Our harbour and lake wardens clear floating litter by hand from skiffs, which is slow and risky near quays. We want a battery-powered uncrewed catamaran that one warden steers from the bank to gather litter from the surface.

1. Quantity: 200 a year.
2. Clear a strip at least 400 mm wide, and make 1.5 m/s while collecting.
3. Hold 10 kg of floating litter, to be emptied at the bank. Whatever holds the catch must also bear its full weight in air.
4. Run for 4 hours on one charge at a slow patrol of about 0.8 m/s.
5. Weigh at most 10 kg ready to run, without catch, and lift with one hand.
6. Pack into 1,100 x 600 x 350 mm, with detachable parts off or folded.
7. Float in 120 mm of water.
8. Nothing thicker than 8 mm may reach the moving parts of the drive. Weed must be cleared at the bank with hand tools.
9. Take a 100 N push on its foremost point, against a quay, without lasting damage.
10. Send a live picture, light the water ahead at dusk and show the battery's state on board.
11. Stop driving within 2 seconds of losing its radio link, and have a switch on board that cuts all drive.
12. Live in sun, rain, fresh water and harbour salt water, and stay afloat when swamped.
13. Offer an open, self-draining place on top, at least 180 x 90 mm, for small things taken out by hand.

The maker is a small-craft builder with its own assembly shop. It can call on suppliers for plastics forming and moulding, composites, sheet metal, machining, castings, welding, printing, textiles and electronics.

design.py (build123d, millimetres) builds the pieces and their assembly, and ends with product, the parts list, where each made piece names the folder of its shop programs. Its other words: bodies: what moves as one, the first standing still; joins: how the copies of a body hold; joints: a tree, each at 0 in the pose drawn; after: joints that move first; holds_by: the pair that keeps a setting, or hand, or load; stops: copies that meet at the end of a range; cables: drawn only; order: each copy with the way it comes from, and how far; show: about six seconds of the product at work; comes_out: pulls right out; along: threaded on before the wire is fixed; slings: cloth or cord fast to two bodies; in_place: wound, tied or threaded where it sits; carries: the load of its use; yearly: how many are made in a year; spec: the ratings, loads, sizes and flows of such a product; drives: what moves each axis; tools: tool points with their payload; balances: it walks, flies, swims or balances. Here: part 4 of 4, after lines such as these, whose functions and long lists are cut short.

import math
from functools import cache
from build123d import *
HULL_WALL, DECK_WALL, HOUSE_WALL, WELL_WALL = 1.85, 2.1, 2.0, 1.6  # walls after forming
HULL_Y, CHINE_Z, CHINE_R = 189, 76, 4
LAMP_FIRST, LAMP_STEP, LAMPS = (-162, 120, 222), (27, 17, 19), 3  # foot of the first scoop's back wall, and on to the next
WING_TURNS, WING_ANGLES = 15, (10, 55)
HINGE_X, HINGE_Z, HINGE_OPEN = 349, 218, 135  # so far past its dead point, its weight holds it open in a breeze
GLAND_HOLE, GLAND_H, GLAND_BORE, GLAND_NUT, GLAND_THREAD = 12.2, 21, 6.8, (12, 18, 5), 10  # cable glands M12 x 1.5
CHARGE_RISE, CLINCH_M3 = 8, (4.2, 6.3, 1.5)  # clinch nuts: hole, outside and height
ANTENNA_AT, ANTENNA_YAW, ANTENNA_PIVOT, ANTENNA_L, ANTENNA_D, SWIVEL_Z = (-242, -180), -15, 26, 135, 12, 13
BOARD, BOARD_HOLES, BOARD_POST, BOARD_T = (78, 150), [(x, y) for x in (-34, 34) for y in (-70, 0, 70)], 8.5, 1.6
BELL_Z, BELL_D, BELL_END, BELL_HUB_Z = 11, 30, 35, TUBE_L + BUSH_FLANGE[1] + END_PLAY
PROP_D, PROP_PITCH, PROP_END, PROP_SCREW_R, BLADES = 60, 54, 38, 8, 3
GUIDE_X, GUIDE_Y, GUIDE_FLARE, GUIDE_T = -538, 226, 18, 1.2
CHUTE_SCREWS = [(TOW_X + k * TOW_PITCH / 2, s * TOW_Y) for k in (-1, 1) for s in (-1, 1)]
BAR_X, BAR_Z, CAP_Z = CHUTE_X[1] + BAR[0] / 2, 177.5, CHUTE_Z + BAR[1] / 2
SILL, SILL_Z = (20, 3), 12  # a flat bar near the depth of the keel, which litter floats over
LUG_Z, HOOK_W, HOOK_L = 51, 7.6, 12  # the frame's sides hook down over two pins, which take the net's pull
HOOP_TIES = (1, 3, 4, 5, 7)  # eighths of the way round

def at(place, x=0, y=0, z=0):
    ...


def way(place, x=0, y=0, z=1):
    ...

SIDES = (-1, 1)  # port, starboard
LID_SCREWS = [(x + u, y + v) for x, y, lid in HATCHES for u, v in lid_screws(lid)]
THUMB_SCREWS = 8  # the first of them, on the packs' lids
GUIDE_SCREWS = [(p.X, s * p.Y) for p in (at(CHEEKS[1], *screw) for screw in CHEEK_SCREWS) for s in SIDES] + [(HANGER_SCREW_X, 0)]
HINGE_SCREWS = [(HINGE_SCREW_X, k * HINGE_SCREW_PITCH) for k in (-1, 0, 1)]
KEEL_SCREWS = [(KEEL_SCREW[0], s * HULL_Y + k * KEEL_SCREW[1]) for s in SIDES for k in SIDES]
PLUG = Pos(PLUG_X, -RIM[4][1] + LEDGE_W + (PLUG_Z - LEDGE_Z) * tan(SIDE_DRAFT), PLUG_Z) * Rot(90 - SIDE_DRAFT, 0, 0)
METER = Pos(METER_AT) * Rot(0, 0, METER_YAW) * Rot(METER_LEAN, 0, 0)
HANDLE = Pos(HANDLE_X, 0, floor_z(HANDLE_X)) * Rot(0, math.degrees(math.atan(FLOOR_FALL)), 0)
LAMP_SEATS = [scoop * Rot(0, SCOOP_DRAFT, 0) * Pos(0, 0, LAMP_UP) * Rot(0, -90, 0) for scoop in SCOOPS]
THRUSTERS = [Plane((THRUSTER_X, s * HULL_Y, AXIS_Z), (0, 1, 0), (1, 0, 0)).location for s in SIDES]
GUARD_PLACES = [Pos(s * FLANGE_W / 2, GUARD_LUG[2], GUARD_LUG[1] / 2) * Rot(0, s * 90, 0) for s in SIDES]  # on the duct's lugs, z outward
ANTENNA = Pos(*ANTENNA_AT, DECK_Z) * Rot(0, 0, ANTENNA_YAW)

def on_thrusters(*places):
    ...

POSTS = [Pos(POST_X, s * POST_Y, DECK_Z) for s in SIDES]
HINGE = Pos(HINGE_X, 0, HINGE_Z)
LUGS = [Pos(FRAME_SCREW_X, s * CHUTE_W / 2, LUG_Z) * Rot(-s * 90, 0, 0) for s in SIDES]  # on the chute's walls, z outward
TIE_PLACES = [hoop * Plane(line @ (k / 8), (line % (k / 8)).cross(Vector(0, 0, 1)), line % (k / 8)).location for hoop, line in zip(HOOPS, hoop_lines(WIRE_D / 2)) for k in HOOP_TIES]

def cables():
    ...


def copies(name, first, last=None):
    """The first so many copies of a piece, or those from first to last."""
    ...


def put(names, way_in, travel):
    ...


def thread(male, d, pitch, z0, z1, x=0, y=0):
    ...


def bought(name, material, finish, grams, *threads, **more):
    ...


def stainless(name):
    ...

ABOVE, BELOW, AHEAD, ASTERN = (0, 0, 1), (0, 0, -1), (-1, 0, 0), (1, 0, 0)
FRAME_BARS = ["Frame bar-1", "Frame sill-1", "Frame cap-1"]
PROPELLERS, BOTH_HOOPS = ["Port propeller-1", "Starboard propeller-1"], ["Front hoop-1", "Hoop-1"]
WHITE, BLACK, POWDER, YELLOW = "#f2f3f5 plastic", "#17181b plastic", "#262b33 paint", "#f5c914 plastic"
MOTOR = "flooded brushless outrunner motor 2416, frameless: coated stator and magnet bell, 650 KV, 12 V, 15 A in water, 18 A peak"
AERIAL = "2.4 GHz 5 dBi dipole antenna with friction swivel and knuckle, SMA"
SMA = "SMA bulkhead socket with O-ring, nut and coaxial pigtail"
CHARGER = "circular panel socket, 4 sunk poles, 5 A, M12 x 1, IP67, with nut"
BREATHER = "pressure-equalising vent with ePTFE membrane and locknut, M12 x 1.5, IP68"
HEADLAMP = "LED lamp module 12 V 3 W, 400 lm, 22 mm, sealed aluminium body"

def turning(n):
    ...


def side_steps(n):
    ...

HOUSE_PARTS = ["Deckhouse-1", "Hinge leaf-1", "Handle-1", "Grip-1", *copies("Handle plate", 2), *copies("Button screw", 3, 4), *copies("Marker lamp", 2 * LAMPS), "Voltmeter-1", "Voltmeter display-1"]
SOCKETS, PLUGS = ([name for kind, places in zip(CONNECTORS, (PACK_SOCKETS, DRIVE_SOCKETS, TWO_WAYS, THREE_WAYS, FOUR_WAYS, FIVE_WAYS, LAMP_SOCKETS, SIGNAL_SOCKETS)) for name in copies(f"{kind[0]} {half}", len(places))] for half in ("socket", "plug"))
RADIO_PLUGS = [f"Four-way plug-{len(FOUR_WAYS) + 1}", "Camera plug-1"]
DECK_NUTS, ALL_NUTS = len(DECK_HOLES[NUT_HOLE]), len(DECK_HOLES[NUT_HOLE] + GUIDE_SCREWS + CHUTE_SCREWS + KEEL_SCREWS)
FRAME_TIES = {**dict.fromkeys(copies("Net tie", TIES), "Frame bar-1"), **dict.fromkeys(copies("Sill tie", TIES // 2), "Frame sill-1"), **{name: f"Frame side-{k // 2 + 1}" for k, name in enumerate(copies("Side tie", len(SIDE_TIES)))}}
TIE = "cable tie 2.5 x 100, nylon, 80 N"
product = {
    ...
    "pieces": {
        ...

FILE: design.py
        "Charge socket": bought(CHARGER, "brass", "chrome", 9, thread(True, 12, 1, 0, DECK_WALL + CHARGE_RISE)),
        "Charge socket nut": bought(CHARGER, "brass", "chrome", 1.5, thread(False, 12, 1, 0, 3)),
        "Charge cap": bought("sealing cap M12 x 1", "PA6", BLACK, 0.7, thread(False, 12, 1, -4, 0)),
        "Breather": bought(BREATHER, "PA6", BLACK, 2, thread(True, 12, 1.5, 0, -10)),
        "Breather nut": bought(BREATHER, "PA6", BLACK, 1, thread(False, 12, 1.5, 0, GLAND_NUT[2])),
        "Antenna socket": bought(SMA, "brass", "brass", 4, thread(True, 6.35, 0.706, 0, DECK_WALL + 8)),
        "Antenna socket nut": bought(SMA, "brass", "brass", 0.4, thread(False, 6.35, 0.706, 0, 2)),
        "Antenna nut": bought(AERIAL, "ABS", BLACK, 4, thread(False, 6.35, 0.706, 2, 9)),
        "Antenna foot": bought(AERIAL, "ABS", BLACK, 2),
        "Antenna rod": bought(AERIAL, "ABS", BLACK, 12),
        "Camera": bought("camera module 1080p, 120 degrees, 19 x 19, 5 V 1 W, potted, IP67", "ABS", BLACK, 9),
        "Headlamp": bought(HEADLAMP, "aluminium", "aluminium", 17),
        "Headlamp glass": bought(HEADLAMP, "glass", "clear", 1),
        "Grommet": bought("grommet for a 9 mm hole, 2 mm sheet, EPDM", "rubber EPDM", "black rubber", 0.2),
        "Stator": bought(MOTOR, "electrical steel and copper", "dark green paint", 40),
        "Rotor": bought(MOTOR, "stainless steel 420", "stainless steel", 37, *[thread(False, 3, 0.5, BELL_END, BELL_END - 3, x=s * PROP_SCREW_R) for s in SIDES]),
        "Bush": bought("flanged polymer plain bush 4 x 5.5 x 6, for running under water", "PPS", "dark grey plastic", 0.15),
        "Net": bought("net bag of knotless nylon twine, 20 mm diamond mesh, roped hems, drawcord and cord lock at the tail", "nylon twine", "white fabric", 90, flexible=True),
        **{name: bought(TIE, "PA6", WHITE, 0.3, flexible=True) for name in ("Net tie", "Sill tie", "Side tie")},
        "Hoop tie": bought("short cable tie, 3.6 wide, nylon", "PA6", WHITE, 0.15, flexible=True),
        "Hoop sleeve": bought("crimp sleeve for 3 mm wire, 16 long, stainless steel", "stainless steel 316", "stainless steel", 0.9),
        "Float": bought("net float, oval 56 x 80, EVA foam", "EVA foam", YELLOW, 13),
        "Lashing": bought("lashing of nylon twine 1.6", "nylon twine", "white fabric", 0.2, flexible=True),
        "Hinge pin": bought("hinge pin 3 x 60, knurled at one end, stainless steel", "stainless steel 316", "stainless steel", 3.4),
        "Rod stop": bought("crimp stop for 3 mm wire, 6 x 5, stainless steel", "stainless steel 316", "stainless steel", 0.8),
        "Cheek rivet": bought("blind rivet 3.2 x 6, dome, aluminium, grip 1.5 to 3.5", "aluminium", "aluminium", 0.2, set=True),
        "Hanger rivet": bought("blind rivet 3.2 x 6, dome, aluminium, grip 1.5 to 3.5", "aluminium", "aluminium", 0.2, set=True),
        "Bar rivet": bought("blind rivet 3.2 x 4, dome, aluminium, grip 0.5 to 1.5", "aluminium", "aluminium", 0.2, set=True),
        "Lug washer": bought("large washer ISO7093 M4, 12 x 1, stainless steel", "stainless steel 316", "stainless steel", 0.8),
        "Board screw": stainless("TAPPING 2.9x9.5"),
        "Camera screw": stainless("TAPPING 2.9x9.5"),
        "Arm screw": stainless("TAPPING 2.9x9.5"),
        "Nose screw": stainless("TAPPING 2.9x9.5"),
        "Guard screw": stainless("ISO7045 M3x6"),
        "Keel screw": stainless("ISO7045 M4x12"),
        "Lug screw": stainless("ISO7045 M4x12"),
        "Socket screw": stainless("ISO7045 M3x12"),
        "Propeller screw": stainless("ISO7045 M3x6"),
        "Thruster screw": stainless("ISO10642 M3x6"),
        "Tail screw": stainless("ISO10642 M3x8"),
        "Stud": stainless("STUD M3x12"),
        "Foot screw": stainless("ISO7045 M3x10"),
        "Chute screw": stainless("ISO7045 M4x12"),
        "Stay screw": stainless("ISO7045 M4x12"),
        "Lid screw": stainless("ISO7045 M4x12"),
        "Guide screw": stainless("ISO7045 M4x16"),
        "Button screw": stainless("ISO7380 M6x16"),
        "Hinge screw": stainless("ISO10642 M3x12"),
        "Set screw": stainless("ISO4026 M3x4"),
        "Lock nut": stainless("ISO10511 M3"),
        "Clinch nut": stainless("CLINCH M4"),
        "Plate nut": stainless("CLINCH M3"),
        "Insert": {"bought": "INSERT M3x4"},
    },
    "bodies": {
        "hull": ["Lower hull-1", "Deck-1"],
        "port propeller": turning(1),
        "starboard propeller": turning(2),
        "deckhouse": HOUSE_PARTS,
        "port wing screw": ["Wing screw-1"],
        "starboard wing screw": ["Wing screw-2"],
        "antenna swivel": ["Antenna foot-1"],
        "antenna": ["Antenna rod-1"],
    },
    # Screws in metal threads, but for those of the lids, guards and tail cones, those in lock nuts and those turned by hand, are locked by a dry nylon patch, which cannot craze the shells
    "joins": [
        ["Deck-1", "Lower hull-1", "glue"], ["Well liner-1", "Deck-1", "glue"], ["Well liner-1", "Lower hull-1", "glue"],
        *[[name, "Lower hull-1", "glue"] for name in copies("Fore bulkhead", 2) + copies("Aft bulkhead", 2) + copies("Tow plate", 2) + copies("Guide plate", 4) + ["Board tray-1"]],
        *[[name, "Lower hull-1", "glue"] for name in copies("Cable clip", 4) + ["Radio-1"]],  # foam tape, which peels off
        *[[f"Speed controller-{n}", f"Heat spreader-{n}", "glue"] for n in (1, 2)],  # thermal tape
        *[[f"{a}-{n}", f"{b}-{n}", "glue"] for n in (1, 2) for a, b in (("Headlamp glass", "Headlamp"), ("Battery chock", "Battery tray"), ("Battery pad", "Battery pack"), ("Bow foam", "Fore bulkhead"), ("Aft foam", "Aft bulkhead"), ("Stator", "Bearing tube"))],
        *[[f"Battery {board}-{n}", f"{end} bulkhead-{n}", "glue"] for n in (1, 2) for board in ("tray", "shelf") for end in ("Fore", "Aft")],
        *[[f"Battery tray-{n}", "Lower hull-1", "glue"] for n in (1, 2)],  # along its inboard edge
        *[[name, "Deck-1", "glue"] for name in copies("Aft bulkhead", 2) + copies("Side gasket", 4) + ["Bay gasket-1"]],
        *[[name, "Deck-1" if k < DECK_NUTS else "Lower hull-1", "crimp"] for k, name in enumerate(copies("Rivet nut", ALL_NUTS))],  # set in sealant; the neck folds behind the shell
        *[[name, "Deckhouse-1", "glue"] for name in copies("Marker lamp", 2 * LAMPS) + ["Voltmeter-1", "Hinge leaf-1"]],
        *[[name, "Camera housing-1", "glue"] for name in copies("Headlamp", 2) + ["Camera-1"]],
        ["Voltmeter display-1", "Voltmeter-1", "glue"], ["Grip-1", "Handle-1", "glue"], ["Hinge pin-1", "Hinge base-1", "press"], ["Drain plug-1", "Deck-1", "snap"], ["Grommet-1", "Camera bracket-1", "snap"],
        ["Clinch nut-1", "Chute-1", "press"], ["Retainer-1", "Frame screw-1", "press"],
        *[[name, f"Nut plate-{1 + (k >= len(HINGE_SCREWS))}", "press"] for k, name in enumerate(copies("Plate nut", 5))],
        *[[f"Shaft-{n}", f"Rotor-{n}", "press"] for n in (1, 2)],
        *[[f"Bearing tube-{n}", f"Motor base-{n}", "press"] for n in (1, 2)],  # knurled, up to its flange
        *[[f"Bush-{k + 1}", f"Bearing tube-{k // 2 + 1}", "press"] for k in range(4)],  # each up to its flange, shut in by collar and rotor
        *[[f"Insert-{k + 1}", host, "press"] for k, host in enumerate(f"{name}-{n}" for name, each in (("Duct", 4), ("Tail cone", 2), ("Duct", 2)) for n in (1, 2) for _ in range(each))],  # knurled, and melted in
        *[[bar, side, "weld"] for bar in FRAME_BARS for side in copies("Frame side", 2)],  # TIG
        *[[name, other, "tie"] for name, bar in FRAME_TIES.items() for other in (bar, "Net-1")],
        *[[f"Hoop sleeve-{n}", BOTH_HOOPS[n - 1], "crimp"] for n in (1, 2)],
        *[[f"Rod stop-{k + 1}", f"Float rod-{k // 2 + 1}", "crimp"] for k in range(4)],
        *[[name, other, "tie"] for k, name in enumerate(copies("Hoop tie", len(TIE_PLACES))) for other in (BOTH_HOOPS[k // len(HOOP_TIES)], "Net-1")],
        *[[name, "Main board-1", "solder"] for name in SOCKETS],
        *[[plug, socket, "press"] for plug, socket in zip(PLUGS + copies("Pack plug", 3, 4) + RADIO_PLUGS, SOCKETS + copies("Shelf socket", 2) + 2 * ["Radio-1"])],  # held by their contacts, and pulled by hand
        *[[name, "Deck-1", "glue"] for name in ["Hinge base-1", "Camera bracket-1", "Main switch-1", "Antenna socket-1", "Charge socket-1", "Breather-1", *copies("Post", 2), *copies("Nut plate", 2), *copies("Backing plate", 2), *copies("Deck socket", 2)]],  # bedded in sealant, as are their screws
        *[[name, "Lower hull-1", "glue"] for name in copies("Heat spreader", 2) + copies("Gland nut", 2)],  # bedded in sealant, which closes the holes round the studs and the glands' threads
        *[[f"Stud-{k + 1}", f"Heat spreader-{k // 4 + 1}", "press"] for k in range(8)],
        *[[f"Lashing-{k + 1}", other, "tie"] for k in range(4) for other in (BOTH_HOOPS[k // 2], f"Float rod-{k % 2 + 1}")],
    ],
    "joints": [
        *[{"name": name, "type": "hinge", "on": "hull", "moves": name, "at": list(place.position), "axis": [-s, 0, 0]} for name, place, s in zip(("port propeller", "starboard propeller"), THRUSTERS, SIDES)],  # outward-turning: plus drives ahead
        {"name": "antenna swivel", "type": "hinge", "on": "hull", "moves": "antenna swivel", "at": list(at(ANTENNA, z=SWIVEL_Z)), "axis": [0, 0, 1], "after": {"antenna": 90}, "holds_by": ["Antenna nut-1", "Antenna foot-1"]},
        {"name": "antenna", "type": "hinge", "on": "antenna swivel", "moves": "antenna", "at": list(at(ANTENNA, z=ANTENNA_PIVOT)), "axis": list(way(ANTENNA, 0, -1, 0)), "range": [0, 90], "holds_by": ["Antenna foot-1", "Antenna rod-1"]},
        *[{"name": name, "type": "screw", "on": "hull", "moves": name, "at": list(post.position), "axis": [0, 0, 1], "pitch": 1, "range": [0, 360 * WING_TURNS], "comes_out": True} for name, post in zip(("port wing screw", "starboard wing screw"), POSTS)],
        {"name": "deckhouse", "type": "hinge", "on": "hull", "moves": "deckhouse", "at": list(HINGE.position), "axis": [0, 1, 0], "range": [0, HINGE_OPEN], "holds_by": "hand", "after": {"port wing screw": 360 * WING_TURNS, "starboard wing screw": 360 * WING_TURNS}},
    ],
    "stops": [{"joint": "deckhouse", "at": 0, "between": ["Deckhouse-1", "Post-1"]}],
    "slings": [["Stay-1", "hull", "deckhouse"]],
    # 650 KV gives 0.0147 N m an ampere: 15 A rated, 18 A peak, and 6300 rpm under load from 11.1 V.
    # The blades then screw 5.7 m/s ahead, for 16 to 18 N a side at 2 m/s, against 40 N for the net and 8 for the hull: about 1.8 m/s with the net.
    "drives": [{"joint": name, "by": [f"Stator-{n}", f"Rotor-{n}"], "rated": 0.22, "peak": 0.26, "speed": 37800} for n, name in ((1, "port propeller"), (2, "starboard propeller"))],
    "tools": [{"on": "Frame bar-1", "at": [BAR_X, 0, (BAR_Z + SILL_Z) / 2], "payload_kg": 10}],  # the catch is towed afloat; the net is unhooked, or emptied by its tail, before the boat is lifted
    "balances": True,
    # Rails
    #   Packs, 11.1 V (9 to 12.6), 12 Ah each: an XT60 plug under its hatch, then a red and a black lead of 2.5 mm2 to an XT60 socket on the main board.
    #   Drives, 11.1 V, 18 A peak each: from the pack on that side by a 25 A fuse of its own, a MOSFET, an XT60 socket (30 A) and two silicone leads of 2.5 mm2 to the speed controller, which limits the current and cuts out on a stall.
    #   Hotel, 11 V, 2 A: from both packs, ahead of the drives' fuses, by a polyfuse and a diode each and a MOSFET; it feeds radio, lamps and voltmeter.
    #   Logic, 5 V, 50 mA: a regulator on the hotel rail; it feeds the microcontroller.
    #   Charge, 12.6 V, 3 A each: from a charger with two outputs, by the capped socket under the deckhouse, through a polyfuse straight to each pack.
    # Loads and inputs
    #   Each motor: its speed controller, by a black cable of 3 x 1.5 mm2 through a gland. It has no brake, and no encoder: the controller reads its back voltage.
    #   Each speed controller: a pulse output of the microcontroller, by a white and a black wire. The pulses go to neutral within 1 s of losing the link.
    #   Main switch, the stop: a three-core lead to the transistor that pulls down the gates of all three MOSFETs, so it cuts both drives without the microcontroller.
    #     ON feeds that transistor's gate and OFF shorts it to ground, so water in the plug cannot start the boat and a broken wire stops it. The board is varnished.
    #   Radio: hotel rail and serial port by a grey four-core lead; antenna by a coaxial lead; camera, with its 5 V, by a black four-core lead and the forward deck socket.
    #   Headlamps: a low-side MOSFET, by a red and a black wire and the same socket. Voltmeter and marker lamps: a pair of wires each, by the aft deck socket and past the hinge.
    # Plugs: JST XH of 2 poles for the chargers, 3 for the switch, 4 for the radio and 5 for the deckhouse; JST PH of 2 for the headlamps, 3 for the pulses and 4 for the camera.
    #   Only the port and starboard lead of one kind share a plug, and their pins lie alike.
    "cables": cables(),
    "order": [
        *side_steps(1), *side_steps(2),
        {"group": "board", "steps": [{"put": ["Main board-1"]}, put(SOCKETS, ABOVE, 15)]},
        {"group": "camera", "steps": [
            {"put": ["Camera housing-1"]}, put("Camera-1", ASTERN, 35), put(copies("Headlamp", 2) + copies("Headlamp glass", 2), AHEAD, 35), put("Camera bracket-1", ASTERN, 10), put("Grommet-1", ASTERN, 25), put(copies("Camera screw", 4), ASTERN, 25)]},
        *[{"group": f"nut plate {n}", "steps": [{"put": [f"Nut plate-{n}"]}, put(nuts, BELOW, 10)]} for n, nuts in ((1, copies("Plate nut", 3)), (2, copies("Plate nut", 4, 5)))],
        {"group": "deck", "steps": [
            {"put": ["Deck-1"]}, put(copies("Rivet nut", DECK_NUTS), ABOVE, 25), put(copies("Post", 2), ABOVE, 10), put(copies("Backing plate", 2), BELOW, 45), put(copies("Button screw", 2), BELOW, 55),
            put("@nut plate 1", BELOW, 45), put("@nut plate 2", BELOW, 45), put("Hinge base-1", ABOVE, 10), put(copies("Hinge screw", 3), ABOVE, 25), put("@camera", ABOVE, 10), put(copies("Foot screw", 2), ABOVE, 70),
            put(["Main switch-1", "Charge socket-1", "Antenna socket-1", *copies("Deck socket", 2)], BELOW, 60), put(["Switch boot-1", "Charge socket nut-1", "Antenna socket nut-1", *copies("Deck socket nut", 2)], ABOVE, 25),
            put(["Breather-1", "Charge cap-1"], ABOVE, 20), put("Breather nut-1", BELOW, 45), put("Drain plug-1", way(PLUG), 20)]},
        {"group": "handle", "steps": [{"put": ["Handle-1"]}, {"put": ["Grip-1"], "along": "Handle-1"}]},
        {"group": "deckhouse", "steps": [
            {"put": ["Deckhouse-1"]}, put("Hinge leaf-1", BELOW, 25), put("@handle", way(HANDLE), 60), put(copies("Handle plate", 2), -way(HANDLE), 45), put("Stay-1", BELOW, 45), put(copies("Button screw", 3, 4), -way(HANDLE), 55),
            *[put(name, way(seat), 40) for name, seat in zip(copies("Marker lamp", 2 * LAMPS), LAMP_SEATS)], put(["Voltmeter-1", "Voltmeter display-1"], way(METER), 35)]},
        {"group": "guide", "steps": [{"put": ["Guide roof-1"]}, put(["Port cheek-1", "Starboard cheek-1", "Guide hanger-1"], ABOVE, 140), put(copies("Cheek rivet", 2) + ["Hanger rivet-1"], ABOVE, 12)]},
        {"group": "chute", "steps": [{"put": ["Chute-1"]}, put("Clinch nut-1", BELOW, 130), *[put(f"Lug {name}-{n}", way(lug) * side, 25) for n, lug in zip((1, 2), LUGS) for name, side in (("pin", 1), ("washer", -1), ("screw", -1))]]},
        {"group": "net frame", "steps": [{"put": ["Frame side-1"]}, put(FRAME_BARS, (0, 1, 0), 10), put("Frame side-2", (0, 1, 0), 10), put(["Frame screw-1", "Bar rivet-1"], ABOVE, 30), put("Retainer-1", BELOW, 20)]},
        {"group": "net", "steps": [
            {"put": ["Net-1"]}, put("@hoop 1", AHEAD, 60), put("@hoop 2", ASTERN, 20), {"put": copies("Hoop tie", len(TIE_PLACES)), "in_place": "tied"},
            put("@net frame", AHEAD, 20), {"put": list(FRAME_TIES), "in_place": "tied"},
            put("@float string 1", (0, -1, 0), 50), put("@float string 2", (0, 1, 0), 50), {"put": copies("Lashing", 4), "in_place": "tied"}]},
        {"put": ["Lower hull-1"]},
        put(copies("Tow plate", 2) + copies("Guide plate", 4), ABOVE, 20), put(copies("Rivet nut", DECK_NUTS + 1, ALL_NUTS), BELOW, 190), put(copies("Gland seal", 2), ABOVE, 115), put(copies("Cable gland", 2), ABOVE, 115), put(copies("Gland nut", 2), BELOW, 80),
        put("@spreader 1", ABOVE, 115), put("@spreader 2", ABOVE, 115), put("@thruster 1", BELOW, 80), put("@thruster 2", BELOW, 80), put(copies("Lock nut", 8), BELOW, 80), put(copies("Speed controller", 2), ABOVE, 110),
        put("@cradle 1", ABOVE, 180), put("@cradle 2", ABOVE, 180), put(["Board tray-1", *copies("Cable clip", 4)], ABOVE, 40), put("@board", ABOVE, 35), put(copies("Board screw", len(BOARD_HOLES)), ABOVE, 35),
        put(copies("Pack plug", 2) + copies("Drive plug", 2), ASTERN, 10), put("@deck", ABOVE, 50), put("Well liner-1", ABOVE, 100),
        # From here on everything goes in by the hatches, and so comes out again.
        {"put": ["Radio-1"], "path": [[0, 0, 5], [0, -28, 0], [0, 0, 100]]}, put(PLUGS[4:] + RADIO_PLUGS + ["Coax plug-1"], ABOVE, 100),
        put("@pack 1", ABOVE, 170), put("@pack 2", ABOVE, 170), put(copies("Pack plug", 3, 4), ABOVE, 100),
        put(copies("Side gasket", 4) + ["Bay gasket-1"], ABOVE, 65), put(copies("Side lid", 4) + ["Bay lid-1"], ABOVE, 65),
        put(copies("Thumb screw", THUMB_SCREWS) + copies("Lid screw", len(LID_SCREWS) - THUMB_SCREWS) + copies("Deck plug", 2), ABOVE, 75),
        put("Stay screw-1", ABOVE, 75),  # through the stay's eye, while the deckhouse is held above the deck
        {"put": ["@deckhouse"], "path": [[-2, 0, 4], [0, 0, 70]]}, put("Hinge pin-1", (0, -1, 0), 300), put(copies("Wing screw", 2), ABOVE, 50), put(["Antenna nut-1", "Antenna foot-1", "Antenna rod-1"], ABOVE, 90),
        put("@guide", BELOW, 170), put(copies("Guide screw", len(GUIDE_SCREWS)), BELOW, 185), put("@chute", BELOW, 170), put(copies("Chute screw", len(CHUTE_SCREWS)), BELOW, 180),
        # The guards go on last, from outside, and so come off for cleaning.
        put(copies("Intake guard", 2), BELOW, 80), put(copies("Keel screw", len(KEEL_SCREWS)), BELOW, 20), *[put(f"Guard screw-{k + 1}", way(place), 20) for k, place in enumerate(on_thrusters(*GUARD_PLACES))],
        {"put": ["@net"], "path": [[0, 0, 2 * HOOK_L], [60, 0, 0]]},
    ],
    "show": [
        {"move": {"antenna": 90}, "seconds": 1},
        {"light": True, "seconds": 0.5},
        {"move": {"port propeller": 2160, "starboard propeller": 2160}, "seconds": 2.5, "steady": True},
        {"move": {"port propeller": 3240, "starboard propeller": 1080}, "seconds": 1.5, "steady": True},
        {"move": {"antenna": 0}, "seconds": 1},
    ],
    "carries": [{"on": ["Frame bar-1", "Frame sill-1"], "newtons": 40, "way": [1, 0, 0]}],  # the net's drag at 2 m/s, which the thrusters take
    # The loads: the boat on its handle, a full net that hangs on the frame, and a cheek that meets the bank.
    "spec": {"grams": 8000, "volts": 11.1, "watts": 66, "run_hours": 4, "loads": [
        {"on": "Handle-1", "newtons": 90, "way": [0, 0, 1]}, {"on": "Frame bar-1", "newtons": 98, "way": [0, 0, -1]}, {"on": "Starboard cheek-1", "newtons": 100, "way": [1, 0, 0], "at": [GUIDE_X, GUIDE_Y, CHINE_Z]}]},
}
